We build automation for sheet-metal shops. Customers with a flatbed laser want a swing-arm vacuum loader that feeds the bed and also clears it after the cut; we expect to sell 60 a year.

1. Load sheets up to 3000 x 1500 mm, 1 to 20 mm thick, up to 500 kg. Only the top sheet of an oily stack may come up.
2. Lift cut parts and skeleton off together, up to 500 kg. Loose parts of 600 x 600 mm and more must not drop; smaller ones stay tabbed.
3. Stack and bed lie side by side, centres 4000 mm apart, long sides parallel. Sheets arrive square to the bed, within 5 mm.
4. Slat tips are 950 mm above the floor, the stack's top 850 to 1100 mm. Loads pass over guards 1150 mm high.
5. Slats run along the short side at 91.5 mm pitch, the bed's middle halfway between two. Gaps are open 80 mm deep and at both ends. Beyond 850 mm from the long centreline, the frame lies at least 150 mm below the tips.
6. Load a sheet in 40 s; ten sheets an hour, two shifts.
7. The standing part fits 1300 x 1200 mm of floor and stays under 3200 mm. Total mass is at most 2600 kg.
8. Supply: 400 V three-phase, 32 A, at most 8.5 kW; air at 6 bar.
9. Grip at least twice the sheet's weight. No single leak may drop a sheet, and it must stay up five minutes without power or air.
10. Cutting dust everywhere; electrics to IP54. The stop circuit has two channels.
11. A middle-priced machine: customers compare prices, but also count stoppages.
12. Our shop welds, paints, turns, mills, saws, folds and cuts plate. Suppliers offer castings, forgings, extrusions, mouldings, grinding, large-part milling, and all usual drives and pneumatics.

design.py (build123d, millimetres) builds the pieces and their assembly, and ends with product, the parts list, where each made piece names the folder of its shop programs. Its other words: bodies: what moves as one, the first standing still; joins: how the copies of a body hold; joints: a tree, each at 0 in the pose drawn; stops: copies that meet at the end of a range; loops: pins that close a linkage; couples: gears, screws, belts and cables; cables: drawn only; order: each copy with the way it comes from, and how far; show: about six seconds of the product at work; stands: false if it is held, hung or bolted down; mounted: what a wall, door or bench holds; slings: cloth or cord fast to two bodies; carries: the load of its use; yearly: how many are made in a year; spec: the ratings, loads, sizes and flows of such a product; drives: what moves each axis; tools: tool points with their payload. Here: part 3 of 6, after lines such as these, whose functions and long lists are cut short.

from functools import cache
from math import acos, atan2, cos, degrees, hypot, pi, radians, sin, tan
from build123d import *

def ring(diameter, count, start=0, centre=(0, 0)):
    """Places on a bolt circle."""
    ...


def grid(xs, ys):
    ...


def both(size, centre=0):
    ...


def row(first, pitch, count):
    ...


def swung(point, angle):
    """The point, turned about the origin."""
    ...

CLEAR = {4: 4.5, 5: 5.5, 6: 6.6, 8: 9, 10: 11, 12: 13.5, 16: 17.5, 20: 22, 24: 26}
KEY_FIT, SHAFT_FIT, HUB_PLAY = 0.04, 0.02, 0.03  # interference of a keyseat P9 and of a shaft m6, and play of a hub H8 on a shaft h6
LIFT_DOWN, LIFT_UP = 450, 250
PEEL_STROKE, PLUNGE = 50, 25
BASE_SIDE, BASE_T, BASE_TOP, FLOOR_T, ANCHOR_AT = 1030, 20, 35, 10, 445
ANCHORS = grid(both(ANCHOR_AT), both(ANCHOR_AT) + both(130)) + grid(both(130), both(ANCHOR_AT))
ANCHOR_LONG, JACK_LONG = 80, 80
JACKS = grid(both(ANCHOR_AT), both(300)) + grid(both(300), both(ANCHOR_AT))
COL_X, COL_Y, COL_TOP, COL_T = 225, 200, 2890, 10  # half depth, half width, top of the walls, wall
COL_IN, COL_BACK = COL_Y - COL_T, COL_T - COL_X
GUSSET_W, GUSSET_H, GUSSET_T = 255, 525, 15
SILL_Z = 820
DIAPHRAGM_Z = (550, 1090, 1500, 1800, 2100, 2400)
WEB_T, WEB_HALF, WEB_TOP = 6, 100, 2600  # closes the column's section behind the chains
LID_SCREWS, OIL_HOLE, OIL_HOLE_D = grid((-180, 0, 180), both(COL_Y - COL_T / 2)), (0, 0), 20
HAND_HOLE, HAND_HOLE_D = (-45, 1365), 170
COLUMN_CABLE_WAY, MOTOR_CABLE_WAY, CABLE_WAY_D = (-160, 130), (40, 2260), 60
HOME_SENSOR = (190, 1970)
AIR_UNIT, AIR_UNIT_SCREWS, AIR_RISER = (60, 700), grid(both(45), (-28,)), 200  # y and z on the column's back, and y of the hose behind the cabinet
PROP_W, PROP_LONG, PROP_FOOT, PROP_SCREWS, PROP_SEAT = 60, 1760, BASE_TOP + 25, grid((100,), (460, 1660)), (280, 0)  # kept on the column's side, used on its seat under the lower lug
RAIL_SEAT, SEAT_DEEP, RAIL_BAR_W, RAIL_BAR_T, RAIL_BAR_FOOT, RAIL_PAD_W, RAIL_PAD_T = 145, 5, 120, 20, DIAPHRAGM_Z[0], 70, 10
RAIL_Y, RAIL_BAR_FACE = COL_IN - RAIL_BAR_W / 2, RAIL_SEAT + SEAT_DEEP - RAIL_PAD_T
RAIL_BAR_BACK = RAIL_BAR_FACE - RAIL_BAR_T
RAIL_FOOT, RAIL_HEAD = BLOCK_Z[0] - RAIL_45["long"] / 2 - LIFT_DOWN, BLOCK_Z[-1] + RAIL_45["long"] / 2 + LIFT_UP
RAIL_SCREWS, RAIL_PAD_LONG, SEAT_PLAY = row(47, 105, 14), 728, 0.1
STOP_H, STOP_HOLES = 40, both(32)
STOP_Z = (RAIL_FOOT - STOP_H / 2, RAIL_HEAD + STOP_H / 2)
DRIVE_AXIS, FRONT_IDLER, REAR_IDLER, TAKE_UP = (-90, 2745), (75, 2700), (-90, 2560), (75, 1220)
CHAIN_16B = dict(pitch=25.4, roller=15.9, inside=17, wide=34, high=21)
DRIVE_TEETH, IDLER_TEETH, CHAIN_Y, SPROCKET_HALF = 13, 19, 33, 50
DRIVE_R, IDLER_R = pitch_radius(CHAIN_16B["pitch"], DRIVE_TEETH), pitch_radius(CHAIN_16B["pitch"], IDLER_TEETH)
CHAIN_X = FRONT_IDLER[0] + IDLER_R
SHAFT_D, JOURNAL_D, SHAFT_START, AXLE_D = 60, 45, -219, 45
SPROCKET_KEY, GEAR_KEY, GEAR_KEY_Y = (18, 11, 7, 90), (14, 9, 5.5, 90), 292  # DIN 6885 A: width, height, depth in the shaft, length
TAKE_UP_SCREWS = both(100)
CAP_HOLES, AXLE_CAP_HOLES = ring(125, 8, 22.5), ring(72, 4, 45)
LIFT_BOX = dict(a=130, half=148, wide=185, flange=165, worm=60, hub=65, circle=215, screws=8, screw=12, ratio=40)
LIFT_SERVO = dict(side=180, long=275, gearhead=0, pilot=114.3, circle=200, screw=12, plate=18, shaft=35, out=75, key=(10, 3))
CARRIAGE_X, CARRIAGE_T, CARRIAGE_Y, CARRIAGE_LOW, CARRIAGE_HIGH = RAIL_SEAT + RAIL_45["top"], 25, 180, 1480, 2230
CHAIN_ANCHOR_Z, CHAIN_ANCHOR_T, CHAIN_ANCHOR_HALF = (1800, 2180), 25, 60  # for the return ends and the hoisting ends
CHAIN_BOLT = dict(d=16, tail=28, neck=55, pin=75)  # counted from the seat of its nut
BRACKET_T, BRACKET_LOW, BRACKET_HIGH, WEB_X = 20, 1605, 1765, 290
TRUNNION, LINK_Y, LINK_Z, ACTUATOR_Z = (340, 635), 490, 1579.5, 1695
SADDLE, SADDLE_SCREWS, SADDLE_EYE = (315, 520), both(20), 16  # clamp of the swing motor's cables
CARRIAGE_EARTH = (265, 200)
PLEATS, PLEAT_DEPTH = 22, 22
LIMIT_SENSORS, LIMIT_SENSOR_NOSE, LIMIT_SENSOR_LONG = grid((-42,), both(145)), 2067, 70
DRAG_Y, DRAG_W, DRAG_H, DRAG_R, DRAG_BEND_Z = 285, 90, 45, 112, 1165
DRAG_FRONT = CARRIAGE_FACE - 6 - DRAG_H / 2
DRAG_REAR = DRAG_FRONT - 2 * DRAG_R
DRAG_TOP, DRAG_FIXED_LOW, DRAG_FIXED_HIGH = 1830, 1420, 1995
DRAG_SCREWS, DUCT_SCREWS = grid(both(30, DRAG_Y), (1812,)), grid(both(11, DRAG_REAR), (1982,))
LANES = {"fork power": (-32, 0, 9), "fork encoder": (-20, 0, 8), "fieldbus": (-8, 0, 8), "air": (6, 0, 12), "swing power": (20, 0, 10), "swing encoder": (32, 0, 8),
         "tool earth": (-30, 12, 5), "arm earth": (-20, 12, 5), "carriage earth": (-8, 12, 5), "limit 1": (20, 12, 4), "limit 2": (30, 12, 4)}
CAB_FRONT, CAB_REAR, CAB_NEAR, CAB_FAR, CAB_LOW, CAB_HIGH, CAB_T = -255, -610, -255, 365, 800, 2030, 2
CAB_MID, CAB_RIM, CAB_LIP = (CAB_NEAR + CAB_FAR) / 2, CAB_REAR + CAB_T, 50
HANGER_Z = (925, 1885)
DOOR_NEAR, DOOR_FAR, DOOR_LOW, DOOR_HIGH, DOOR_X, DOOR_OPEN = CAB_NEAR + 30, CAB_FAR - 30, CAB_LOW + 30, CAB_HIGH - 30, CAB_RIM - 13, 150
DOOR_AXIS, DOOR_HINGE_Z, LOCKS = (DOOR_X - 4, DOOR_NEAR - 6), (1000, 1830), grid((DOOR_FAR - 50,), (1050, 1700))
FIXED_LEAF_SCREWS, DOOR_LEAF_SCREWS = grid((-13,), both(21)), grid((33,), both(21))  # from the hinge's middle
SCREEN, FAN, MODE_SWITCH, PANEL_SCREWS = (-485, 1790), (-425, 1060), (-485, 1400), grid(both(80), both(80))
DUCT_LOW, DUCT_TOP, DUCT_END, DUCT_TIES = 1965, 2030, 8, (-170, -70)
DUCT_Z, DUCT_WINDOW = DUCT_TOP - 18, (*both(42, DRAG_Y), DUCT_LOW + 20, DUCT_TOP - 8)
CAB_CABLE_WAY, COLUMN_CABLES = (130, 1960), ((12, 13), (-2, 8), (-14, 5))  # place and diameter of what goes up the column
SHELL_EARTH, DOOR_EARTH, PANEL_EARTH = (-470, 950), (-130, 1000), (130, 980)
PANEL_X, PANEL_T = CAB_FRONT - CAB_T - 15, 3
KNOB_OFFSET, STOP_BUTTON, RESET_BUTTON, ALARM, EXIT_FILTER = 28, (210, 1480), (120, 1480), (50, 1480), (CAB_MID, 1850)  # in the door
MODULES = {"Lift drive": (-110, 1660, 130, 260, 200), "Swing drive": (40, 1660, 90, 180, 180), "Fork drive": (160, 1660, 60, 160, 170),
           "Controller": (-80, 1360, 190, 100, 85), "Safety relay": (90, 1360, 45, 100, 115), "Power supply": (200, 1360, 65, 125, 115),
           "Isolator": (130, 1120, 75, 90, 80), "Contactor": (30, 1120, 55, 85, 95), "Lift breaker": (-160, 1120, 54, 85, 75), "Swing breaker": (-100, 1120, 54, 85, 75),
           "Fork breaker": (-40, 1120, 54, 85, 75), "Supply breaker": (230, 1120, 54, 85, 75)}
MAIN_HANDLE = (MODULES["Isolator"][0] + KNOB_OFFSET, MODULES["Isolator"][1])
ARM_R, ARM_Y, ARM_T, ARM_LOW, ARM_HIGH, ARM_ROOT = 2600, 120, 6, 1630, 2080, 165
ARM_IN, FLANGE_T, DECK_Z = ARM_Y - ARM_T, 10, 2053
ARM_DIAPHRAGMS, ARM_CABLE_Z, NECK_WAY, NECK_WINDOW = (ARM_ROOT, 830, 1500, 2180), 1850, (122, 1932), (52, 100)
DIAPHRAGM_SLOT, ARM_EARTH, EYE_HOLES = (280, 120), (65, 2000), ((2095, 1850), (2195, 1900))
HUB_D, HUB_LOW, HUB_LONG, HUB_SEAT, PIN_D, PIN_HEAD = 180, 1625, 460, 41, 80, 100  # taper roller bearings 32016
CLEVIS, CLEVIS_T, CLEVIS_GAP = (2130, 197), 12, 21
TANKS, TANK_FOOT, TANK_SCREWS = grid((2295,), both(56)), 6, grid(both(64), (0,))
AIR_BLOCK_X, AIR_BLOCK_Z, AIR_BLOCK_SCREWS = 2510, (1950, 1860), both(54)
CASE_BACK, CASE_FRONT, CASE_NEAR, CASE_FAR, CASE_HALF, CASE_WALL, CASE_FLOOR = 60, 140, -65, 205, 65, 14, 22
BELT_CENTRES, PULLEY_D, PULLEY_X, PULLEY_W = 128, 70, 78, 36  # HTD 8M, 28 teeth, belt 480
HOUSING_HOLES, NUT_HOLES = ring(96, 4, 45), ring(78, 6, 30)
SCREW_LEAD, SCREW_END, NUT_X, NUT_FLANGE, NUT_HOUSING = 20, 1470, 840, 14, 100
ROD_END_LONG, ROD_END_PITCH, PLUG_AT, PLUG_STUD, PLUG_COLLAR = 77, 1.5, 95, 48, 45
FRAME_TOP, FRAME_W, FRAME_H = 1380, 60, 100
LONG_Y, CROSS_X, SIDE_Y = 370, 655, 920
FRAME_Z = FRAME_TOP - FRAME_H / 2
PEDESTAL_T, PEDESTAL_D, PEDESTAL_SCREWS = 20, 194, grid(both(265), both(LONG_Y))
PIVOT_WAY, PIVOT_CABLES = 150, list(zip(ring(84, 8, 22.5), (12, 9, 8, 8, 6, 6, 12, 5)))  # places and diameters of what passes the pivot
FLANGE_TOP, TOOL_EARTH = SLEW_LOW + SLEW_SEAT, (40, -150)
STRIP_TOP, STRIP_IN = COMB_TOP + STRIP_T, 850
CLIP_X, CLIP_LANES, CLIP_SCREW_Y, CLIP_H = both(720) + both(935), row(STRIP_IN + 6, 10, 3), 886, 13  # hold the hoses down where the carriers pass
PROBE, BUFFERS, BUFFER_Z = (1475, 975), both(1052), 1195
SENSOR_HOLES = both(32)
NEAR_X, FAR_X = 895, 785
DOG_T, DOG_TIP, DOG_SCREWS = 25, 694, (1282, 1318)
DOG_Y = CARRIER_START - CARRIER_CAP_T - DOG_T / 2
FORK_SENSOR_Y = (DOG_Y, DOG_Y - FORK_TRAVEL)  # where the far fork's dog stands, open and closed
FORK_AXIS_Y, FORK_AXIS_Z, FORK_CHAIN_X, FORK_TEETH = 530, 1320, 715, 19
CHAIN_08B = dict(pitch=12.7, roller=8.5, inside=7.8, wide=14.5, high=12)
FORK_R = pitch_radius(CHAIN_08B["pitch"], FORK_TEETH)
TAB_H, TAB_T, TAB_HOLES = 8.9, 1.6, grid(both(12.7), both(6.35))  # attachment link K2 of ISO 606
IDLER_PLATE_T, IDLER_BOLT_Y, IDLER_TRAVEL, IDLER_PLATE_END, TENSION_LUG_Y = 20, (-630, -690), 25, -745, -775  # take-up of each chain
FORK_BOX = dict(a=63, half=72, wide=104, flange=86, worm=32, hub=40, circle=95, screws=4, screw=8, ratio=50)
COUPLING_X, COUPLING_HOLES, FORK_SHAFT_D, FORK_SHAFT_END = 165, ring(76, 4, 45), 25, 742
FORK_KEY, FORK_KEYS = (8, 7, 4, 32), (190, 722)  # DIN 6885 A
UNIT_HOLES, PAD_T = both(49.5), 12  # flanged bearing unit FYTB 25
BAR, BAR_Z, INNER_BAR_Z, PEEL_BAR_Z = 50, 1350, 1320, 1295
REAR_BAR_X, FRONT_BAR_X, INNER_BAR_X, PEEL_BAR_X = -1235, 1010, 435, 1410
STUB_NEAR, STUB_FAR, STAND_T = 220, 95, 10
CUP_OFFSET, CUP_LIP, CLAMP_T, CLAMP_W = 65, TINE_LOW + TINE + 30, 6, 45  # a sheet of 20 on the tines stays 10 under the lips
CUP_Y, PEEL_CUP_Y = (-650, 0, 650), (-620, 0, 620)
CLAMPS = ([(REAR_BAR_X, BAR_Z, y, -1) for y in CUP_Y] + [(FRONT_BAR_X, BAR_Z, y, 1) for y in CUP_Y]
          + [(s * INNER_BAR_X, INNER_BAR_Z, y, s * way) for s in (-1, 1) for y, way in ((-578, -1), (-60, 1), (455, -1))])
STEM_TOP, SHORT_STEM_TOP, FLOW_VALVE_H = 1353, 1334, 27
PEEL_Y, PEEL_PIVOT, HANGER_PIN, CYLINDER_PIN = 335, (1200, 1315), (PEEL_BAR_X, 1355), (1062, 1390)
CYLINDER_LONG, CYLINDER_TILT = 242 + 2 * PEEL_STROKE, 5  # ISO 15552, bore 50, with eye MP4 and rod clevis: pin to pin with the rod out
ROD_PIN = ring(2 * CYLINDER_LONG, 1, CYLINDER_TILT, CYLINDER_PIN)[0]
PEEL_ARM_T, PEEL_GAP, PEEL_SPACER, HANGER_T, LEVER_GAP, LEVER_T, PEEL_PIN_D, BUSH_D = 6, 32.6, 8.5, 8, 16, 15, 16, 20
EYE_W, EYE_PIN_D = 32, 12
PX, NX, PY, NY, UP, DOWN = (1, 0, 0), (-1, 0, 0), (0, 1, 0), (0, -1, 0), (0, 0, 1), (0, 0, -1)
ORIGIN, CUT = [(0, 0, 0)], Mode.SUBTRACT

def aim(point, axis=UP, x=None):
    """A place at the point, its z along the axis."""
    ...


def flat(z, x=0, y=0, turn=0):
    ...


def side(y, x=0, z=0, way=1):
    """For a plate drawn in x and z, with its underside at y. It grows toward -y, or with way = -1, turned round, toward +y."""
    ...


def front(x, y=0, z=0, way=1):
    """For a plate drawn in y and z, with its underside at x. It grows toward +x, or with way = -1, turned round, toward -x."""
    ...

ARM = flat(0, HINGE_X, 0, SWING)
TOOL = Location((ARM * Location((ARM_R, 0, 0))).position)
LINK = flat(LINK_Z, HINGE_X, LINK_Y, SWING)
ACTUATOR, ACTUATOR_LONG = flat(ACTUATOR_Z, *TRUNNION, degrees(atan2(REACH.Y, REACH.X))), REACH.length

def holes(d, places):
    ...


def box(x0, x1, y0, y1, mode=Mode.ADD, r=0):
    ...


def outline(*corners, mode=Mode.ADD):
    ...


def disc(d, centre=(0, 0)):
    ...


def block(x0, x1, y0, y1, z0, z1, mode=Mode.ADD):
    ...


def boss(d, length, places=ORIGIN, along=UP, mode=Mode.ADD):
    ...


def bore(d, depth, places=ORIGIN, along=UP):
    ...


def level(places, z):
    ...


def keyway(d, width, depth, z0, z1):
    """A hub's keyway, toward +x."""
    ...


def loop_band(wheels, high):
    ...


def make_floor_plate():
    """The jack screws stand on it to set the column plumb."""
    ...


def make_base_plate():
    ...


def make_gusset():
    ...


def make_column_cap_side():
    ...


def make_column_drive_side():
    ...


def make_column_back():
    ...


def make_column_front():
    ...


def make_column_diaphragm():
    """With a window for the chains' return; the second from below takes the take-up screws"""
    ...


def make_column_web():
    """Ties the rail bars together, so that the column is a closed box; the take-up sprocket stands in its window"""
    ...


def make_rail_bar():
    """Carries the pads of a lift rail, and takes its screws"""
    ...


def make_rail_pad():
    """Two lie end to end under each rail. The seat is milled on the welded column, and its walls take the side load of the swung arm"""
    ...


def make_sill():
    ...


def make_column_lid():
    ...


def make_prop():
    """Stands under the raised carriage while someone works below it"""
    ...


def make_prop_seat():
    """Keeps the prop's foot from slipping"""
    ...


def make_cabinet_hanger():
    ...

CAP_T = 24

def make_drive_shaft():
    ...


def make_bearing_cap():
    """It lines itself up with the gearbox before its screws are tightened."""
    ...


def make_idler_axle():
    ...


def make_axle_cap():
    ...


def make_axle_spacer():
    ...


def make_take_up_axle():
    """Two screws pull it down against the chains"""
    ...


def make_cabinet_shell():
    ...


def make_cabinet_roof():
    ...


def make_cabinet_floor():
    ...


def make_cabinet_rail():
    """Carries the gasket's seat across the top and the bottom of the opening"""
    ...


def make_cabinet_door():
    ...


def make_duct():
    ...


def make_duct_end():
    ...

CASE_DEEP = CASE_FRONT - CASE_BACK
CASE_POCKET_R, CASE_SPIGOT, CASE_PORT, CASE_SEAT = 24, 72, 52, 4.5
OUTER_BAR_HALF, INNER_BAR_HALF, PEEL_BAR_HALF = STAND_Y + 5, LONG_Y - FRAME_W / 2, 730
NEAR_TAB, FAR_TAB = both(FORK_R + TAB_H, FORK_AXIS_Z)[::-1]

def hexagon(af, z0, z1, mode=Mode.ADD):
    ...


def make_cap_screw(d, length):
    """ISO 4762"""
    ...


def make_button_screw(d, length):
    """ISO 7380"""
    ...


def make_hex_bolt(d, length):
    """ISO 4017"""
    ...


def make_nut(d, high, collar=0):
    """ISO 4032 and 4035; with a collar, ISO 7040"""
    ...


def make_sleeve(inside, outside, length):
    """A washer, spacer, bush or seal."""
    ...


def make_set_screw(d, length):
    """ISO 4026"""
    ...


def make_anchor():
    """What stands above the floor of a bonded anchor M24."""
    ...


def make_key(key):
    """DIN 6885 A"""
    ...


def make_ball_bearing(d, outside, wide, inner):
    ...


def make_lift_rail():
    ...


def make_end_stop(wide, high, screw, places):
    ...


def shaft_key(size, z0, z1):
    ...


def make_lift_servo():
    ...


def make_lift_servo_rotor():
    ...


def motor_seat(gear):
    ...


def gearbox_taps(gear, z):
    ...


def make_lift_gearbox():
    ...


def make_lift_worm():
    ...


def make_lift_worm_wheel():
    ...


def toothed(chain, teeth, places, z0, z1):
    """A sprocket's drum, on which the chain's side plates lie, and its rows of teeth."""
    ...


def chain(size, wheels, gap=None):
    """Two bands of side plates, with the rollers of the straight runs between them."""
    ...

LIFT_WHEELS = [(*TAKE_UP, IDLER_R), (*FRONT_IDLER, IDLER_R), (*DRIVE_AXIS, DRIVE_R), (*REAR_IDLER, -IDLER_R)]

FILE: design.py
ANCHOR_SEATS = ((CHAIN_ANCHOR_Z[0] + CHAIN_ANCHOR_T, -1), (CHAIN_ANCHOR_Z[1], 1))  # where a chain bolt's nut bears, and the way in which its chain leaves
END_PINS = [z + way * (CHAIN_BOLT["pin"] + CHAIN_16B["pitch"]) for z, way in ANCHOR_SEATS]
CHAIN_ENDS = (END_PINS[0] - LIFT_DOWN - 30, END_PINS[1] + LIFT_UP + 30)


@cache
def make_lift_chain():
    """An open length. Its two ends, which grow and shrink as the carriage moves, are drawn with the cables"""
    return chain(CHAIN_16B, LIFT_WHEELS, (*both(CHAIN_16B["high"], CHAIN_X), *CHAIN_ENDS))


@cache
def make_chain_bolt():
    """Its eye is as wide as an inner link, and the chain's own connecting link, with hardened pins, joins the two"""
    pin, pitch, high = CHAIN_BOLT["pin"], CHAIN_16B["pitch"], CHAIN_16B["high"]
    with BuildPart() as part:
        boss(CHAIN_BOLT["d"], CHAIN_BOLT["tail"] + CHAIN_BOLT["neck"], [(0, 0, -CHAIN_BOLT["tail"])])
        block(*both(high / 2), *both(12.7), CHAIN_BOLT["neck"], pin + high / 2)
        with BuildSketch(Plane.XZ.offset(15.9), Plane.XZ.offset(-12.7)):
            with Locations((0, pin + pitch / 2)):
                SlotCenterToCenter(pitch, high - 1, rotation=90)
        extrude(amount=-3.2)
        boss(8.28, 36, [(0, -18, z) for z in (pin, pin + pitch)], PY)
    return part.part


@cache
def make_fork_chain():
    return chain(CHAIN_08B, [(y, FORK_AXIS_Z, FORK_R) for y in both(FORK_AXIS_Y)])


@cache
def make_attachment_link():
    """An outer link of the fork chain, with bent tabs. Its pins are drawn as part of the chain"""
    half = CHAIN_08B["wide"] / 2 + 0.05
    with BuildPart() as part:
        block(*both(18), *both(DOG_T / 2 - 1), 0, TAB_T)
        for s in (-1, 1):
            block(s * half, s * (half + TAB_T), *both(DOG_T / 2 - 1), 0, TAB_H + CHAIN_08B["high"] / 2)
        bore(4.3, TAB_T, level(TAB_HOLES, 0))
    return part.part


KEY_TOP = SHAFT_D / 2 + SPROCKET_KEY[1] - SPROCKET_KEY[2]


@cache
def make_drive_sprocket():
    with BuildPart() as part:
        toothed(CHAIN_16B, DRIVE_TEETH, both(CHAIN_Y), *both(SPROCKET_HALF))
        bore(SHAFT_D + HUB_PLAY, 2 * SPROCKET_HALF, [(0, 0, -SPROCKET_HALF)])
        keyway(SHAFT_D, SPROCKET_KEY[0], 4.4, *both(SPROCKET_HALF))
        bore(10, DRIVE_R, along=PX)
    return part.part


def idler_core(d, half, rows, play=0, mode=Mode.ADD):
    """The inner sleeve of an idler's bearing, with its rows of balls."""
    boss(d + 2 * play, half[1] - half[0], [(0, 0, half[0])], mode=mode)
    boss(1.25 * d + 2 * play, d / 4 + 2 * play, [(0, 0, z - d / 8 - play) for z in rows], mode=mode)


@cache
def make_idler_sprocket():
    with BuildPart() as part:
        toothed(CHAIN_16B, IDLER_TEETH, both(CHAIN_Y), *both(SPROCKET_HALF))
        with BuildSketch(Plane.XZ):  # the waist between its two rows
            box(40, IDLER_R, *both(CHAIN_Y - CHAIN_16B["wide"] / 2))
        revolve(axis=Axis.Z, mode=CUT)
        idler_core(56, both(SPROCKET_HALF + 1), both(CHAIN_Y), 0.04, CUT)
    return part.part


@cache
def make_idler_bearing():
    with BuildPart() as part:
        idler_core(56, both(SPROCKET_HALF + 1), both(CHAIN_Y))
        bore(AXLE_D, 2 * SPROCKET_HALF + 2, [(0, 0, -SPROCKET_HALF - 1)])
    return part.part


CROSS_OUT = CROSS_X + FRAME_W / 2
FORK_IDLER_SPAN = (CROSS_OUT + IDLER_PLATE_T - FORK_CHAIN_X, 12)


@cache
def make_fork_sprocket():
    with BuildPart() as part:
        toothed(CHAIN_08B, FORK_TEETH, (0,), -10, 26)
        bore(FORK_SHAFT_D - SHAFT_FIT, 36, [(0, 0, -10)])
        keyway(FORK_SHAFT_D, FORK_KEY[0], 3.3, -10, 26)
    return part.part


@cache
def make_fork_idler():
    with BuildPart() as part:
        toothed(CHAIN_08B, FORK_TEETH, (0,), -8, 8)
        idler_core(26, FORK_IDLER_SPAN, (0,), 0.04, CUT)
    return part.part


@cache
def make_fork_idler_bearing():
    with BuildPart() as part:
        idler_core(26, FORK_IDLER_SPAN, (0,))
        bore(12.2, 60, [(0, 0, FORK_IDLER_SPAN[0])])
    return part.part


@cache
def make_coupling_half(hole):
    with BuildPart() as part:
        boss(100, 14)
        boss(56, 50)
        bore(FORK_SHAFT_D - SHAFT_FIT, 50)
        keyway(FORK_SHAFT_D, FORK_KEY[0], 3.3, 0, 50)
        bore(hole, 14, level(COUPLING_HOLES, 0))
    return part.part


@cache
def make_bearing_unit():
    """FYTB 25"""
    with BuildPart() as part:
        with BuildSketch():
            outline((-52, -15), (0, -34), (52, -15), (52, 15), (0, 34), (-52, 15))
            for x in UNIT_HOLES:
                disc(31, (x, 0))
            holes(CLEAR[10], grid(UNIT_HOLES, (0,)))
        extrude(amount=14)
        boss(68, 27)
        idler_core(36, (0, 36), (15,), 0.04, CUT)
    return part.part


@cache
def make_bearing_insert():
    with BuildPart() as part:
        idler_core(36, (2, 36), (15,))
        bore(FORK_SHAFT_D, 36)
    return part.part


SCREW_SEAT = CASE_FRONT - CASE_SEAT
SCREW_TAIL = dict(shaft=22, key=(6, 2.5))


@cache
def make_ball_screw():
    """40 x 20, with machined ends."""
    with BuildPart() as part:
        boss(SCREW_TAIL["shaft"], 50, [(0, 0, PULLEY_X)])
        boss(30, 54, [(0, 0, PULLEY_X + PULLEY_W)])
        boss(40, SCREW_END - SCREW_SEAT - 32, [(0, 0, SCREW_SEAT + 32)])
        shaft_key(SCREW_TAIL, PULLEY_X + 4, PULLEY_X + PULLEY_W - 4)
        bore(10, 25, [(0, 0, SCREW_END)], DOWN)
    return part.part


@cache
def make_ball_nut():
    with BuildPart() as part:
        boss(93, NUT_FLANGE)
        boss(63, 93)
        bore(40.06, 93)
        bore(CLEAR[8], NUT_FLANGE, level(NUT_HOLES, 0))
    return part.part


@cache
def make_pulley(d):
    with BuildPart() as part:
        boss(PULLEY_D, PULLEY_W)
        boss(PULLEY_D + 8, 2, [(0, 0, 0), (0, 0, PULLEY_W - 2)])
        bore(d - SHAFT_FIT, PULLEY_W)
        keyway(d, 6, 2.8, 0, PULLEY_W)
    return part.part


@cache
def make_belt():
    with BuildPart() as part:
        extrude(loop_band([(x, 0, PULLEY_D / 2 + 1.5) for x in (0, BELT_CENTRES)], 3), amount=30, dir=UP)
    return part.part


@cache
def make_rod_end():
    """ISO 12240-4 series K, size 20, female."""
    with BuildPart() as part:
        boss(50, 18, [(0, 0, -9)])
        block(0, 40, -14, 14, -9, 9)
        boss(34, ROD_END_LONG - 32, [(32, 0, 0)], PX)
        Sphere(17.5, mode=CUT)
        bore(20, 38, [(ROD_END_LONG, 0, 0)], NX)
    return part.part


@cache
def make_rod_end_ball():
    with BuildPart() as part:
        Sphere(17.47)
        Box(40, 40, 25, mode=Mode.INTERSECT)
        bore(20.04, 30, [(0, 0, -15)])
    return part.part


# Covers and cable chain

@cache
def make_pleated_cover():
    high = COL_TOP - CARRIAGE_HIGH
    fold = [((PLEAT_DEPTH - 1.2) * (k % 2), 1 + (high - 2) * k / (2 * PLEATS)) for k in range(2 * PLEATS + 1)]
    with BuildPart() as part:
        with BuildSketch():
            outline(*fold, *[(x + 1.2, z) for x, z in fold[::-1]])
            box(0, PLEAT_DEPTH, 0, 1)
            box(0, PLEAT_DEPTH, high - 1, high)
        extrude(amount=COL_IN - 4, both=True)
    return part.part


@cache
def make_blanking_plug():
    with BuildPart() as part:
        boss(HAND_HOLE_D + 8, 1.5)
        boss(HAND_HOLE_D - 0.4, COL_T, along=DOWN)
        with Locations((0, 0, -COL_T - 2)):
            Cone(HAND_HOLE_D / 2 - 1, HAND_HOLE_D / 2 + 0.6, 4)
        bore(HAND_HOLE_D - 4, COL_T + 4, along=DOWN)
    return part.part


@cache
def make_oil_plug():
    with BuildPart() as part:
        boss(OIL_HOLE_D + 5, 2)
        boss(OIL_HOLE_D + 0.5, 7, along=DOWN)
    return part.part


@cache
def make_cable_chain_fixed():
    with BuildPart() as part:
        block(*both(DRAG_H / 2), *both(DRAG_W / 2), DRAG_FIXED_LOW, DRAG_FIXED_HIGH)
        block(*both(DRAG_H / 2 - 5), *both(DRAG_W / 2 - 5), DRAG_FIXED_LOW, DRAG_FIXED_HIGH, CUT)
        bore(5, 5, [(x - DRAG_REAR, DRAG_W / 2, z) for x, z in DUCT_SCREWS], NY)
    return part.part


@cache
def make_cable_chain_moving():
    """The links that roll from the fixed run to this one are drawn with the cables"""
    middle = DRAG_FRONT - DRAG_R
    with BuildPart() as part:
        for wall, mode in ((0, Mode.ADD), (5, CUT)):
            with BuildSketch():
                disc(2 * DRAG_R + DRAG_H - 2 * wall, (middle, DRAG_BEND_Z))
                holes(2 * DRAG_R - DRAG_H + 2 * wall, [(middle, DRAG_BEND_Z)])
                box(*both(2 * DRAG_R, middle), DRAG_BEND_Z, DRAG_TOP, CUT)
                box(*both(DRAG_H / 2 - wall, DRAG_FRONT), DRAG_BEND_Z, DRAG_TOP)
            extrude(amount=DRAG_W / 2 - wall, both=True, mode=mode)
        bore(5, 5, [(DRAG_FRONT + DRAG_H / 2, z, y - DRAG_Y) for y, z in DRAG_SCREWS], NX)
    return part.part


# Electrics and air

SWITCH_DEEP = 45


@cache
def make_module(name):
    """A unit on the mounting panel, with two lugs, cooling slots and its terminal strip"""
    _, _, wide, high, deep = MODULES[name]
    with BuildPart() as part:
        block(*both(wide / 2), *both(high / 2), 0, deep - 12)
        block(*both(wide / 4), *both(high / 2 - 10), 0, deep)
        block(-10, 10, *both(high / 2 + 16), 0, 2)
        bore(CLEAR[5], 2, [(0, y, 0) for y in both(high / 2 + 8)])
        for x, z in grid(both(wide / 2), row(15, 10, 4)):
            block(*both(2, x), *both(high / 2 - 15), z, z + 4, CUT)
        if name == "Isolator":  # the coupling on its shaft takes the handle in the door
            shaft = PANEL_X - PANEL_T - DOOR_X - SWITCH_DEEP
            boss(8, shaft, [(-KNOB_OFFSET, 0, 0)])
            boss(44, 14, [(-KNOB_OFFSET, 0, shaft - 4)])
            bore(38, 11, [(-KNOB_OFFSET, 0, shaft - 0.5)])
    return part.part


def panel_unit(deep):
    block(-90, 90, -90, 90, 0, 5)
    block(-69, 69, -69, 69, -deep, 0)
    bore(CLEAR[4], 5, level(PANEL_SCREWS, 0))


@cache
def make_touch_screen():
    with BuildPart() as part:
        panel_unit(35)
        block(-72, 72, -68, 68, 4, 5, CUT)
    return part.part


def louvres():
    for y in row(-62, 14, 9):
        block(-64, 64, y, y + 8, -4, 5, CUT)


@cache
def make_filter_fan():
    with BuildPart() as part:
        panel_unit(60)
        louvres()
        bore(120, 57, [(0, 0, -60)])
    return part.part


@cache
def make_exit_filter():
    with BuildPart() as part:
        panel_unit(22)
        louvres()
        bore(120, 19, [(0, 0, -22)])
    return part.part


def switch_body():
    """For a panel hole of 22.5 (IEC 60947-5-1)."""
    boss(29, 8)
    boss(22, 12, along=DOWN)
    boss(20, SWITCH_DEEP, along=DOWN)


@cache
def make_mode_switch():
    with BuildPart() as part:
        switch_body()
        block(*both(32), *both(32), 0, 3)
        boss(7, 4.5, level(grid(both(24), both(24)), 0))
        block(-3, 3, -11, 11, 8, 18)
    return part.part


@cache
def make_stop_button():
    with BuildPart() as part:
        switch_body()
        boss(18, 18)
        boss(40, 10, [(0, 0, 16)])
    return part.part


@cache
def make_push_button():
    """A button or a lamp"""
    with BuildPart() as part:
        switch_body()
        boss(22, 13)
    return part.part


@cache
def make_main_handle():
    """Holds the door shut while the main switch is on"""
    with BuildPart() as part:
        switch_body()
        boss(64, 10)
        block(-6, 6, -30, 30, 10, 34)
    return part.part


LOCK_DEEP, CAM_T, CAM_GRIP = CAB_RIM + CAB_T - DOOR_X, 4, 8


@cache
def make_lock_housing():
    with BuildPart() as part:
        boss(28, 5)
        boss(22, LOCK_DEEP - 0.2, along=DOWN)
        bore(12.1, LOCK_DEEP, along=DOWN)
        bore(18.1, 5)
    return part.part


@cache
def make_lock_spindle():
    with BuildPart() as part:
        boss(18, 4)
        boss(12, LOCK_DEEP, along=DOWN)
        block(-4, 4, -4, 4, 0.2 - LOCK_DEEP - CAM_T, -LOCK_DEEP)
        block(-6, 6, -1.5, 1.5, 1.5, 4, CUT)
        bore(6, 12, [(0, 0, 0.2 - LOCK_DEEP - CAM_T)])
    return part.part


@cache
def make_lock_cam():
    """Turns behind the shell's lip, against the gasket's push"""
    with BuildPart() as part:
        with BuildSketch():
            box(LOCKS[0][0] + CAB_LIP - CAB_FAR - CAM_GRIP, 10, -10, 10, r=4)
            Rectangle(8.1, 8.1, mode=CUT)
        extrude(amount=-CAM_T)
    return part.part


@cache
def make_fixed_leaf():
    """The half of a hinge that stands on the shell, with the pin and a stop"""
    foot = CAB_RIM - DOOR_AXIS[0]
    with BuildPart() as part:
        block(foot - 6, foot, -20, 4, -30, 30)
        for z0, z1 in ((-30, -10.1), (10.1, 30)):
            boss(12, z1 - z0, [(0, 0, z0)])
            block(0, foot, -5, 4, z0, z1)
        boss(6, 60, [(0, 0, -30)])
        with BuildSketch(Plane.XY.offset(-10)):
            outline(swung((0, 7), DOOR_OPEN), swung((0, 14), DOOR_OPEN), (foot, -16), (foot, -7))
        extrude(amount=20)
        bore(CLEAR[5], 6, [(foot, y, z) for y, z in FIXED_LEAF_SCREWS], NX)
    return part.part


@cache
def make_door_leaf():
    thick = DOOR_X - DOOR_AXIS[0]
    with BuildPart() as part:
        boss(12, 20, [(0, 0, -10)])
        block(0, thick, 0, 8, -10, 10)
        block(0, thick, 8, 41, -30, 30)
        bore(6.08, 20, [(0, 0, -10)])
        bore(CLEAR[5], thick, [(0, y, z) for y, z in DOOR_LEAF_SCREWS], PX)
    return part.part


@cache
def make_door_gasket():
    """As the shut door squeezes it"""
    with BuildPart() as part:
        with BuildSketch():
            for inset, mode in ((5, Mode.ADD), (18, CUT)):
                box(DOOR_NEAR + inset, DOOR_FAR - inset, DOOR_LOW + inset, DOOR_HIGH - inset, mode)
        extrude(amount=CAB_RIM - DOOR_X - CAB_T)
    return part.part


@cache
def make_air_unit():
    """Shut-off valve, filter with its bowl and drain, regulator and gauge"""
    with BuildPart() as part:
        block(*both(55), -40, -16, 0, 3)
        block(*both(35), *both(25), 0, 62)
        boss(20, 130, [(-65, 0, 36)], PX)
        boss(44, 75, [(0, -25, 36)], NY)
        boss(12, 90, [(0, -25, 36)], NY)
        boss(36, 50, [(0, 25, 36)], PY)
        boss(42, 20, [(0, 0, 62)])
        block(44, 58, -6, 38, 30, 42)
        bore(CLEAR[6], 3, level(AIR_UNIT_SCREWS, 0))
    return part.part


@cache
def make_gland():
    with BuildPart() as part:
        hexagon(32, 0, 8)
        boss(28, 28)
        boss(25, 10, along=DOWN)
        bore(17, 40, [(0, 0, -10)])
    return part.part


@cache
def make_cable_clamp():
    with BuildPart() as part:
        block(-27, 27, -10, 10, 0, 26)
        for x, d in ((-7, 10), (7, 8)):
            bore(d + 0.4, 20, [(x, -10, SADDLE_EYE)], PY)
        bore(CLEAR[5], 26, [(x, 0, 0) for x in SADDLE_SCREWS])
    return part.part


@cache
def make_cable_grommet():
    """Grips the cables and hoses under the pivot, so that they twist in the pedestal"""
    with BuildPart() as part:
        boss(PIVOT_WAY + 1, PEDESTAL_T)
        boss(PIVOT_WAY + 12, 4, along=DOWN)
        for place, d in PIVOT_CABLES:
            bore(d + 0.4, PEDESTAL_T + 4, level([place], -4))
    return part.part


@cache
def make_cable_bush(length, sealed=False):
    with BuildPart() as part:
        boss(CABLE_WAY_D + 1, length + 2, along=DOWN)
        boss(CABLE_WAY_D + 10, 3)
        for x, d in COLUMN_CABLES if sealed else [(0, CABLE_WAY_D - 8.4)]:
            bore(d + 0.4, length + 5, [(-x, 0, 3)], DOWN)
    return part.part


@cache
def make_cable_entry():
    """Seals the cables into the window between cabinet and duct"""
    y0, y1, z0, z1 = DUCT_WINDOW
    with BuildPart() as part:
        block(y0 - 0.3, y1 + 0.3, z0 - 0.3, z1 + 0.3, 0, CAB_T)
        block(y0 - 5, y1 + 5, z0 - 5, z1 + 5, -8, 0)
        for name, (lane, layer, d) in LANES.items():
            if name != "air":
                bore(d + 0.4, 8 + CAB_T, [(DRAG_Y + lane, DUCT_Z - layer, -8)])
    return part.part


@cache
def make_tie_mount():
    """The cables in the duct are tied up to it"""
    with BuildPart() as part:
        block(-8, 8, -40, 40, -8, 0)
        bore(5, 8, along=DOWN)
    return part.part


@cache
def make_hose_clip():
    with BuildPart() as part:
        block(-10, 10, STRIP_IN, CLIP_SCREW_Y + 6, 0, CLIP_H)
        bore(8.4, 20, [(-10, y, CLIP_H / 2) for y in CLIP_LANES], PX)
        bore(CLEAR[5], CLIP_H, [(0, CLIP_SCREW_Y, 0)])
    return part.part


@cache
def make_edge_trim():
    """Lines the window in which the cables bend as the arm swings"""
    wide, high = NECK_WINDOW
    with BuildPart() as part:
        with BuildSketch():
            RectangleRounded(wide + 0.6, high + 0.6, 8)
            RectangleRounded(wide - 7, high - 7, 5, mode=CUT)
        extrude(amount=FLANGE_T)
    return part.part


@cache
def make_diaphragm_trim():
    """Keeps the cables in the arm off the diaphragms' cut edges"""
    long, wide = DIAPHRAGM_SLOT
    with BuildPart() as part:
        with BuildSketch():
            SlotOverall(long + 0.6, wide + 0.6, rotation=90)
            SlotOverall(long - 7, wide - 7, rotation=90, mode=CUT)
        extrude(amount=ARM_T)
    return part.part


@cache
def make_sensor():
    """Its nose sees steel that passes within 8."""
    with BuildPart() as part:
        block(-42, 42, -15, 15, 0, 30)
        boss(12, 36, [(0, 0, 15)], PY)
        bore(CLEAR[4], 30, [(x, 0, 0) for x in SENSOR_HOLES])
    return part.part


@cache
def make_limit_sensor():
    """Sees the arm's deck come under it"""
    with BuildPart() as part:
        boss(12, LIMIT_SENSOR_LONG)
    return part.part


@cache
def make_probe():
    with BuildPart() as part:
        boss(16, 26)
        boss(24, 12, along=DOWN)
        boss(15, 140, along=DOWN)
        block(-12, 12, -45, 45, -145, -138)
        for y in both(35):
            block(-14, 14, *both(10, y), -168, -138)
        boss(5, 45, [(0, -45, -150)], NY)
    return part.part


PORTS = [(x, y, 50) for x, y in grid(row(-36, 18, 5), both(15))]

@cache
def make_air_block(ports):
    """An ejector, valve block, manifold or input box, with its push-in fittings or sockets"""
    with BuildPart() as part:
        block(-63, 63, -32, 32, 0, 5)
        block(-45, 45, -32, 32, 0, 36)
        boss(14, 14, PORTS[:ports], DOWN)
        bore(CLEAR[4], 5, [(x, 0, 0) for x in AIR_BLOCK_SCREWS])
    return part.part


TANK_TOP = 265


@cache
def make_reservoir():
    with BuildPart() as part:
        with BuildSketch(Plane.XZ):
            outline((0, 5), (37, 5), (53, 21), (53, 234), (37, 250), (12, 250), (12, TANK_TOP), (5, TANK_TOP), (5, 248), (36, 248), (51, 233), (51, 22), (36, 7), (0, 7))
        revolve(axis=Axis.Z)
        block(-76, 76, -25, 25, 0, TANK_FOOT)
        bore(CLEAR[8], TANK_FOOT, level(TANK_SCREWS, 0))
    return part.part


FLAT_CUP = [(80, 0), (80, 3), (58, 22), (58, 32), (50, 40), (8, 40), (8, 20), (50, 20), (76, 0)]
BELLOWS_CUP = [(70, 0), (70, 3), (54, 19), (70, 33), (70, 38), (52, 63), (8, 63), (8, 43), (58, 43), (64, 35), (47, 19), (66, 0)]


@cache
def make_cup(bellows):
    with BuildPart() as part:
        with BuildSketch(Plane.XZ):
            outline(*(BELLOWS_CUP if bellows else FLAT_CUP))
        revolve(axis=Axis.Z)
    return part.part


FLAT_SEAT, BELLOWS_SEAT, STEM_FOOT, STEM_HEAD = CUP_LIP + 40, CUP_LIP + 63, 12, 8
SLEEVE_SPAN, SHORT_STEM_SPAN = (FLAT_SEAT + STEM_FOOT + PLUNGE, STEM_TOP - STEM_HEAD), (BELLOWS_SEAT + STEM_FOOT, SHORT_STEM_TOP)


def stem(seat, shank, span, top):
    """A tube with a foot for the cup, and a nipple M12 for its valves."""
    with BuildPart() as part:
        boss(16, top - seat + 16, [(0, 0, seat - 16)])
        boss(64, 5, [(0, 0, seat)])
        hexagon(24, seat, seat + STEM_FOOT)
        boss(shank, span[1] - span[0], [(0, 0, span[0])])
        boss(12, 12, [(0, 0, top)])
        bore(7, top - seat + 28, [(0, 0, seat - 16)])
    return part.part


@cache
def make_stem():
    """The plunger: it hangs by its head on the sleeve, and gives upward when its cup lands."""
    return stem(FLAT_SEAT, 22, (SLEEVE_SPAN[1], STEM_TOP), STEM_TOP)


@cache
def make_stem_sleeve():
    with BuildPart() as part:
        boss(24, SLEEVE_SPAN[1] - SLEEVE_SPAN[0], [(0, 0, SLEEVE_SPAN[0])])
        bore(16.06, SLEEVE_SPAN[1] - SLEEVE_SPAN[0], [(0, 0, SLEEVE_SPAN[0])])
    return part.part


@cache
def make_short_stem():
    """Rigid: the bellows give."""
    return stem(BELLOWS_SEAT, 24, SHORT_STEM_SPAN, SHORT_STEM_TOP)


@cache
def make_flow_valve():
    """Shuts by itself when air rushes in at its cup, so that the other cups keep their vacuum."""
    with BuildPart() as part:
        hexagon(17, 0, 10)
        boss(17, FLOW_VALVE_H)
        boss(12, FLOW_VALVE_H + 12)
        bore(12, 14)
        bore(7, FLOW_VALVE_H + 12)
    return part.part


VALVE_PORT = 30


@cache
def make_hand_valve():
    """A tee with a shut-off for its cup."""
    with BuildPart() as part:
        boss(20, 48)
        boss(16, 44, [(0, -22, VALVE_PORT)], PY)
        block(-17, 17, -6, 6, 46, 55)
        bore(12, 14)
        bore(7, VALVE_PORT)
        bore(8, 44, [(0, -22, VALVE_PORT)], PY)
    return part.part


@cache
def make_tee_plug():
    """Shuts the last tee of a row"""
    with BuildPart() as part:
        boss(10, 8)
        boss(8.05, 14, along=DOWN)
    return part.part


@cache
def make_clamp_lever():
    with BuildPart() as part:
        boss(6, 14)
        boss(16, 20, [(0, 0, 12)])
        block(0, 48, -5, 5, 23, 32)
    return part.part


@cache
def make_bar_plug():
    with BuildPart() as part:
        with BuildSketch():
            RectangleRounded(BAR, BAR, 6)
        extrude(amount=3)
        with BuildSketch():
            RectangleRounded(BAR - 6, BAR - 6, 3)
            RectangleRounded(BAR - 12, BAR - 12, 2, mode=CUT)
        extrude(amount=-12)
    return part.part


CYLINDER_BODY, PISTON_END, CYLINDER_PORTS = (27, 133 + PEEL_STROKE), 103 + PEEL_STROKE, (42, 118 + PEEL_STROKE)


@cache
def make_cylinder():
    """ISO 15552, bore 50, with a rear eye MP4."""
    back, nose = CYLINDER_BODY
    with BuildPart() as part:
        for x0, x1 in ((back, back + 30), (nose - 30, nose)):
            block(x0, x1, -32, 32, -32, 32)
        boss(58, nose - back, [(back, 0, 0)], PX)
        boss(9, nose - back, [(back, y, z) for y, z in grid(both(23), both(23))], PX)
        boss(40, nose + 28 - back, [(back, 0, 0)], PX)
        block(0, back, *both(EYE_W / 2), -13, 13)
        boss(26, EYE_W, [(0, -EYE_W / 2, 0)], PY)
        bore(EYE_PIN_D + 0.02, EYE_W, [(0, -EYE_W / 2, 0)], PY)
        bore(50, PEEL_STROKE + 30, [(PISTON_END, 0, 0)], NX)
        bore(20.06, 60, [(PISTON_END, 0, 0)], PX)
    return part.part


@cache
def make_cylinder_rod():
    """With its lock nut, and a clevis M16 x 1.5 of ISO 8140."""
    with BuildPart() as part:
        boss(49.94, 30, [(PISTON_END, 0, 0)], NX)
        boss(20, CYLINDER_LONG - PISTON_END - 64, [(PISTON_END, 0, 0)], PX)
        boss(26, 24, [(CYLINDER_LONG - 72, 0, 0)], PX)
        block(CYLINDER_LONG - 48, CYLINDER_LONG + 19, *both(LEVER_GAP / 2 + HANGER_T), -16, 16)
        block(CYLINDER_LONG - 32, CYLINDER_LONG + 19, *both(LEVER_GAP / 2), -16, 16, CUT)
        bore(PEEL_PIN_D, 40, [(CYLINDER_LONG, -20, 0)], PY)
    return part.part


# Places that several copies share

def across(axis, y, way=PY):
    """On one of the column's cross axes."""
    return aim((axis[0], y, axis[1]), way)


def on_the_shaft(y):
    """On the drive shaft, with keys up."""
    return aim((DRIVE_AXIS[0], y, DRIVE_AXIS[1]), PY, UP)


def along(x, y=0, way=PX):
    """On the actuator, with keys up."""
    return ACTUATOR * aim((x, y, 0), way, UP)


def fork_axis(x, s, y=FORK_AXIS_Y):
    return TOOL * aim((s * x, y, FORK_AXIS_Z), (s, 0, 0))


def servo_screws(seat, size):
    return [seat * flat(-size["plate"], x, y) * aim((0, 0, 0), DOWN) for x, y in ring(size["circle"], 4, 45)]


def key_seat(shaft, d, key, z):
    return shaft * aim((d / 2 - key[2], 0, z), PX, UP)


SIDES, TOP_IDLERS = (-1, 1), (FRONT_IDLER, REAR_IDLER)
FORKS = ((TOOL * flat(0, turn=180), NEAR_X), (TOOL, FAR_X))
CARRIERS = [fork * flat(0, s * x) for fork, x in FORKS for s in SIDES]
DOGS = [[fork * side(DOG_Y + s * DOG_T / 2, 0, 0, s) for s in SIDES] for fork, _ in FORKS]
LIFT_BOX_AT, FORK_BOX_AT = across(DRIVE_AXIS, COL_Y), fork_axis(-FORK_BOX["wide"] / 2, 1)
LIFT_SERVO_AT, FORK_SERVO_AT, SWING_SERVO_AT = LIFT_BOX_AT * motor_seat(LIFT_BOX), FORK_BOX_AT * motor_seat(FORK_BOX), along(CASE_FRONT, BELT_CENTRES, NX)
LINK_ENDS = (LINK, LINK * flat(0, ARM_R, 0, 180))
EJECTORS, VALVE_BLOCK, INPUT_BOX, MANIFOLD = (0, 1), 2, 3, 4
AIR_BLOCKS = ([ARM * side(-ARM_IN, AIR_BLOCK_X, z, -1) for z in AIR_BLOCK_Z] + [ARM * side(ARM_IN, AIR_BLOCK_X, AIR_BLOCK_Z[0])]
              + [TOOL * side(s * INNER_BAR_HALF, 0, FRAME_Z, s) for s in SIDES])
CHAIN_BOLTS = [aim((CHAIN_X, y, z), (0, 0, way)) for z, way in ANCHOR_SEATS for y in both(CHAIN_Y)]
ATTACHMENTS = [place * aim((FORK_CHAIN_X, z, DOG_T / 2), way) for dogs, z, way in zip(DOGS, (NEAR_TAB, FAR_TAB), (NY, PY)) for place in dogs]
IDLER_BOLTS = [fork_axis(0, s, y) for s in SIDES for y in IDLER_BOLT_Y]
CASE_COVER_AT = ACTUATOR * side(CASE_FAR, CASE_BACK + CASE_DEEP / 2, 0, -1)
HOSE_CLIPS = [fork * flat(STRIP_TOP, x) for fork, _ in FORKS for x in CLIP_X]
SENSORS = [aim((HOME_SENSOR[0], COL_Y, HOME_SENSOR[1]), PY, UP)] + [TOOL * aim((-CROSS_X, y, FRAME_TOP - FRAME_H), DOWN, NY) for y in FORK_SENSOR_Y]
PANEL_UNITS = (side(CAB_FAR, *SCREEN, -1), side(CAB_NEAR, *FAN), front(DOOR_X, *EXIT_FILTER, -1))
SWITCHES = [across(MODE_SWITCH, CAB_FAR)] + [front(DOOR_X, *place, -1) for place in (STOP_BUTTON, RESET_BUTTON, ALARM, MAIN_HANDLE, *LOCKS)]
PANEL_FACE = PANEL_X - PANEL_T
EARTHS = ((across(SHELL_EARTH, CAB_FAR, NY), CAB_T), (front(DOOR_X, *DOOR_EARTH), CAB_T), (front(PANEL_X, *PANEL_EARTH, -1), PANEL_T))
BONDS = (flat(BRACKET_HIGH + BRACKET_T, *CARRIAGE_EARTH), ARM * across(ARM_EARTH, HUB_D / 2 + FLANGE_T), TOOL * aim((*TOOL_EARTH, FRAME_TOP), DOWN))
TOOTHED_T = 0.7
ON_PANEL = {name: front(PANEL_FACE, y, z, -1) for name, (y, z, *_) in MODULES.items()}
CUPS = [(x + way * CUP_OFFSET, y, z - BAR / 2) for x, z, y, way in CLAMPS]
STEM_TOPS = [(x, y, STEM_TOP) for x, y, _ in CUPS] + [(PEEL_BAR_X, y, SHORT_STEM_TOP) for y in PEEL_CUP_Y]
VALVES = [(x, y, z + FLOW_VALVE_H) for x, y, z in STEM_TOPS]
ROW_ENDS = ((0, NY), (3, NY), (8, PY), (11, PY), (12, NY))  # the last valve of each row, and its free port
PROBES = [(x, y) for y in both(PROBE[1]) for x in both(PROBE[0])]
BAR_ENDS = ([(x, s * OUTER_BAR_HALF, BAR_Z, s) for x in (REAR_BAR_X, FRONT_BAR_X) for s in SIDES]
            + [(x, s * (LONG_Y + FRAME_W / 2 + stub), INNER_BAR_Z, s) for x in both(INNER_BAR_X) for s, stub in zip(SIDES, (STUB_NEAR, STUB_FAR))])
PEEL_HALF, HANGER_HALF, PEEL_SHOULDER, HANGER_SHOULDER = PEEL_GAP / 2 + PEEL_ARM_T, LEVER_GAP / 2 + HANGER_T, 45, 35
CYLINDERS = [TOOL * Location((CYLINDER_PIN[0], y, CYLINDER_PIN[1]), (0, -CYLINDER_TILT, 0)) for y in both(PEEL_Y)]
PIVOT_PINS, HANGER_PINS, ROD_PINS, CYLINDER_PINS = ([TOOL * across(pin, y) for y in both(PEEL_Y)] for pin in (PEEL_PIVOT, HANGER_PIN, ROD_PIN, CYLINDER_PIN))
PEEL_PIN_ENDS = [pin * flat(PEEL_HALF - PEEL_SHOULDER) for pin in PIVOT_PINS] + [pin * flat(-HANGER_HALF) for pin in HANGER_PINS + ROD_PINS]
PIN_FEET = (flat(BRACKET_LOW, *TRUNNION), ARM * flat(ACTUATOR_Z - CLEVIS_GAP / 2 - CLEVIS_T, *CLEVIS))
FLIP = aim((0, 0, 0), DOWN)
PIN_ENDS = (PIN_FEET[0] * FLIP, PIN_FEET[1] * FLIP, flat(BRACKET_HIGH + BRACKET_T, *TRUNNION))

if __name__ == "__main__":
    assembly = Compound(children=[
        flat(0) * make_floor_plate(),  # Floor plate-1
        flat(BASE_TOP - BASE_T) * make_base_plate(),  # Base plate-1
        side(-COL_IN) * make_column_cap_side(),  # Column cap side-1
        side(COL_Y) * make_column_drive_side(),  # Column drive side-1
        front(-COL_X) * make_column_back(),  # Column back-1
        front(COL_X - COL_T, 0, BASE_TOP) * make_column_front(),  # Column front-1
        *[flat(z) * make_column_diaphragm() for z in DIAPHRAGM_Z],  # Column diaphragm
        *[flat(RAIL_BAR_FOOT, RAIL_BAR_FACE - RAIL_BAR_T / 2, y, -90) * make_rail_bar() for y in both(RAIL_Y)],  # Rail bar
        *[aim((RAIL_BAR_FACE + RAIL_PAD_T / 2, y, z), (0, 0, way), (0, -way, 0)) * make_rail_pad() for y in both(RAIL_Y) for z, way in ((RAIL_FOOT, 1), (RAIL_HEAD, -1))],  # Rail pad
        front(RAIL_BAR_BACK - WEB_T) * make_column_web(),  # Column web-1
        flat(SILL_Z - COL_T) * make_sill(),  # Sill-1
        *[side(s * (COL_Y - GUSSET_T / 2) + way * GUSSET_T / 2, way * COL_X, BASE_TOP, way) * make_gusset() for way, s in grid(SIDES, SIDES)],  # Gusset
        *[front(s * (COL_X - GUSSET_T / 2) - way * GUSSET_T / 2, way * COL_Y, BASE_TOP, way) * make_gusset() for way, s in grid(SIDES, SIDES)],  # Gusset
        *[aim((-COL_X - 15, CAB_NEAR, z), PY, DOWN) * make_cabinet_hanger() for z in HANGER_Z],  # Cabinet hanger
        *[flat(ANCHOR_LONG, x, y) * make_anchor() for x, y in ANCHORS],  # Anchor
        *[flat(BASE_TOP, x, y) * make_sleeve(25, 44, 4) for x, y in ANCHORS],  # Anchor washer
        *[flat(BASE_TOP + 4, x, y) * make_nut(24, 21.5) for x, y in ANCHORS],  # Anchor nut
        *[flat(FLOOR_T + JACK_LONG, x, y) * make_hex_bolt(16, JACK_LONG) for x, y in JACKS],  # Jack screw
        *[flat(BASE_TOP, x, y) * make_nut(16, 14.8) for x, y in JACKS],  # Jack nut
        flat(COL_TOP) * make_column_lid(),  # Column lid-1
        *[flat(COL_TOP + 4, x, y) * make_button_screw(5, 12) for x, y in LID_SCREWS],  # Lid screw
        flat(COL_TOP + 4, *OIL_HOLE) * make_oil_plug(),  # Oil plug-1
        across(HAND_HOLE, -COL_Y, NY) * make_blanking_plug(),  # Blanking plug-1
        flat(BASE_TOP, *PROP_SEAT) * make_prop_seat(),  # Prop seat-1
        flat(PROP_FOOT, PROP_SCREWS[0][0], -COL_Y - PROP_W / 2) * make_prop(),  # Prop-1
        *[across(place, -COL_Y - PROP_W, NY) * make_cap_screw(12, 70) for place in PROP_SCREWS],  # Prop screw
        *[place * make_cable_bush(COL_T) for place in (across(MOTOR_CABLE_WAY, COL_Y), flat(DIAPHRAGM_Z[4] + COL_T, *COLUMN_CABLE_WAY))],  # Cable bush
        *[flat(RAIL_FOOT, RAIL_SEAT, y, -90) * make_lift_rail() for y in both(RAIL_Y)],  # Lift rail
        *[front(RAIL_SEAT + 21, y, RAIL_FOOT + z) * make_cap_screw(12, 45) for y, z in grid(both(RAIL_Y), RAIL_SCREWS)],  # Lift rail screw
        *[front(RAIL_BAR_FACE, y, z) * make_end_stop(90, 45, 10, STOP_HOLES) for y, z in grid(both(RAIL_Y), STOP_Z)],  # Lift stop
        *[front(RAIL_BAR_FACE + 30, y + a, z) * make_cap_screw(10, 45) for y, z in grid(both(RAIL_Y), STOP_Z) for a in STOP_HOLES],  # Lift stop screw
        *[side(0, CARRIAGE_X + 0.5, z) * make_pleated_cover() for z in (SILL_Z, CARRIAGE_HIGH)],  # Pleated cover

        LIFT_BOX_AT * make_lift_gearbox(),  # Lift gearbox-1
        LIFT_BOX_AT * make_lift_worm(),  # Lift worm-1
        on_the_shaft(COL_Y) * make_lift_worm_wheel(),  # Lift worm wheel-1
        *[LIFT_BOX_AT * Location(p) * FLIP * make_cap_screw(12, 30) for p in gearbox_taps(LIFT_BOX, -COL_T)],  # Lift gearbox screw
        LIFT_SERVO_AT * make_lift_servo(),  # Lift servo-1
        LIFT_SERVO_AT * make_lift_servo_rotor(),  # Lift servo rotor-1
        *[place * make_cap_screw(12, 30) for place in servo_screws(LIFT_SERVO_AT, LIFT_SERVO)],  # Lift servo screw
        on_the_shaft(SHAFT_START) * make_drive_shaft(),  # Drive shaft-1
        key_seat(on_the_shaft(0), SHAFT_D, SPROCKET_KEY, 0) * make_key(SPROCKET_KEY),  # Drive key-1
        key_seat(on_the_shaft(0), JOURNAL_D, GEAR_KEY, GEAR_KEY_Y) * make_key(GEAR_KEY),  # Gear key-1
        on_the_shaft(0) * make_drive_sprocket(),  # Drive sprocket-1
        on_the_shaft(0) * front(KEY_TOP + 12) * make_set_screw(10, 12),  # Sprocket screw-1
        across(DRIVE_AXIS, -COL_Y, NY) * make_bearing_cap(),  # Bearing cap-1
        across(DRIVE_AXIS, -COL_Y, NY) * make_ball_bearing(JOURNAL_D, 85, 19, False),  # Shaft bearing outer-1
        across(DRIVE_AXIS, -COL_Y, NY) * make_ball_bearing(JOURNAL_D, 85, 19, True),  # Shaft bearing inner-1
        *[across(DRIVE_AXIS, -COL_Y - CAP_T, NY) * Location(p) * make_cap_screw(10, 35) for p in CAP_HOLES],  # Bearing cap screw
        *[across(axis, -COL_Y) * make_idler_axle() for axis in TOP_IDLERS],  # Idler axle
        *[across(axis, -COL_Y, NY) * make_axle_cap() for axis in TOP_IDLERS],  # Axle cap
        *[across(axis, -COL_Y - 8, NY) * make_cap_screw(12, 30) for axis in TOP_IDLERS],  # Axle screw
        *[across(axis, -COL_Y - 8, NY) * Location(p) * make_cap_screw(8, 16) for axis in TOP_IDLERS for p in AXLE_CAP_HOLES],  # Axle cap screw
        *[across(axis, s * (SPROCKET_HALF + 1), (0, s, 0)) * make_axle_spacer() for axis in TOP_IDLERS for s in SIDES],  # Axle spacer
        *[across(axis, 0) * make_idler_sprocket() for axis in TOP_IDLERS + (TAKE_UP,)],  # Idler sprocket
        *[across(axis, 0) * make_idler_bearing() for axis in TOP_IDLERS + (TAKE_UP,)],  # Idler bearing
        across(TAKE_UP, -125) * make_take_up_axle(),  # Take-up axle-1
        *[aim((TAKE_UP[0], y, DIAPHRAGM_Z[1]), DOWN) * make_hex_bolt(16, 150) for y in TAKE_UP_SCREWS],  # Take-up screw
        *[flat(DIAPHRAGM_Z[1] + COL_T, TAKE_UP[0], y) * make_nut(16, 14.8) for y in TAKE_UP_SCREWS],  # Take-up nut
        *[side(y + CHAIN_16B["wide"] / 2) * make_lift_chain() for y in both(CHAIN_Y)],  # Lift chain

        flat(CAB_LOW + CAB_T) * make_cabinet_shell(),  # Cabinet shell-1
        flat(CAB_HIGH - CAB_T) * make_cabinet_roof(),  # Cabinet roof-1
        flat(CAB_LOW) * make_cabinet_floor(),  # Cabinet floor-1
        *[aim((CAB_RIM, CAB_MID, z), PX, way) * make_cabinet_rail() for z, way in ((CAB_LOW + CAB_T, PY), (CAB_HIGH - CAB_T, NY))],  # Cabinet rail
        front(CAB_FRONT, DRAG_Y) * make_duct(),  # Duct-1
        front(DUCT_END, DRAG_Y) * make_duct_end(),  # Duct end-1
        front(CAB_FRONT - CAB_T) * make_cable_entry(),  # Cable entry-1
        *[flat(DUCT_TOP - CAB_T, x, DRAG_Y) * make_tie_mount() for x in DUCT_TIES],  # Tie mount
        *[flat(DUCT_TOP, x, DRAG_Y) * make_button_screw(5, 8) for x in DUCT_TIES],  # Tie mount screw
        flat(DOOR_LOW) * make_cabinet_door(),  # Cabinet door-1
        front(DOOR_X + CAB_T) * make_door_gasket(),  # Door gasket-1
        *[flat(z, *DOOR_AXIS) * make_fixed_leaf() for z in DOOR_HINGE_Z],  # Fixed leaf
        *[flat(z, *DOOR_AXIS) * make_door_leaf() for z in DOOR_HINGE_Z],  # Door leaf
        *[place * make_lock_housing() for place in SWITCHES[5:]],  # Lock housing
        *[place * make_lock_spindle() for place in SWITCHES[5:]],  # Lock spindle
        *[place * flat(-LOCK_DEEP) * make_lock_cam() for place in SWITCHES[5:]],  # Lock cam
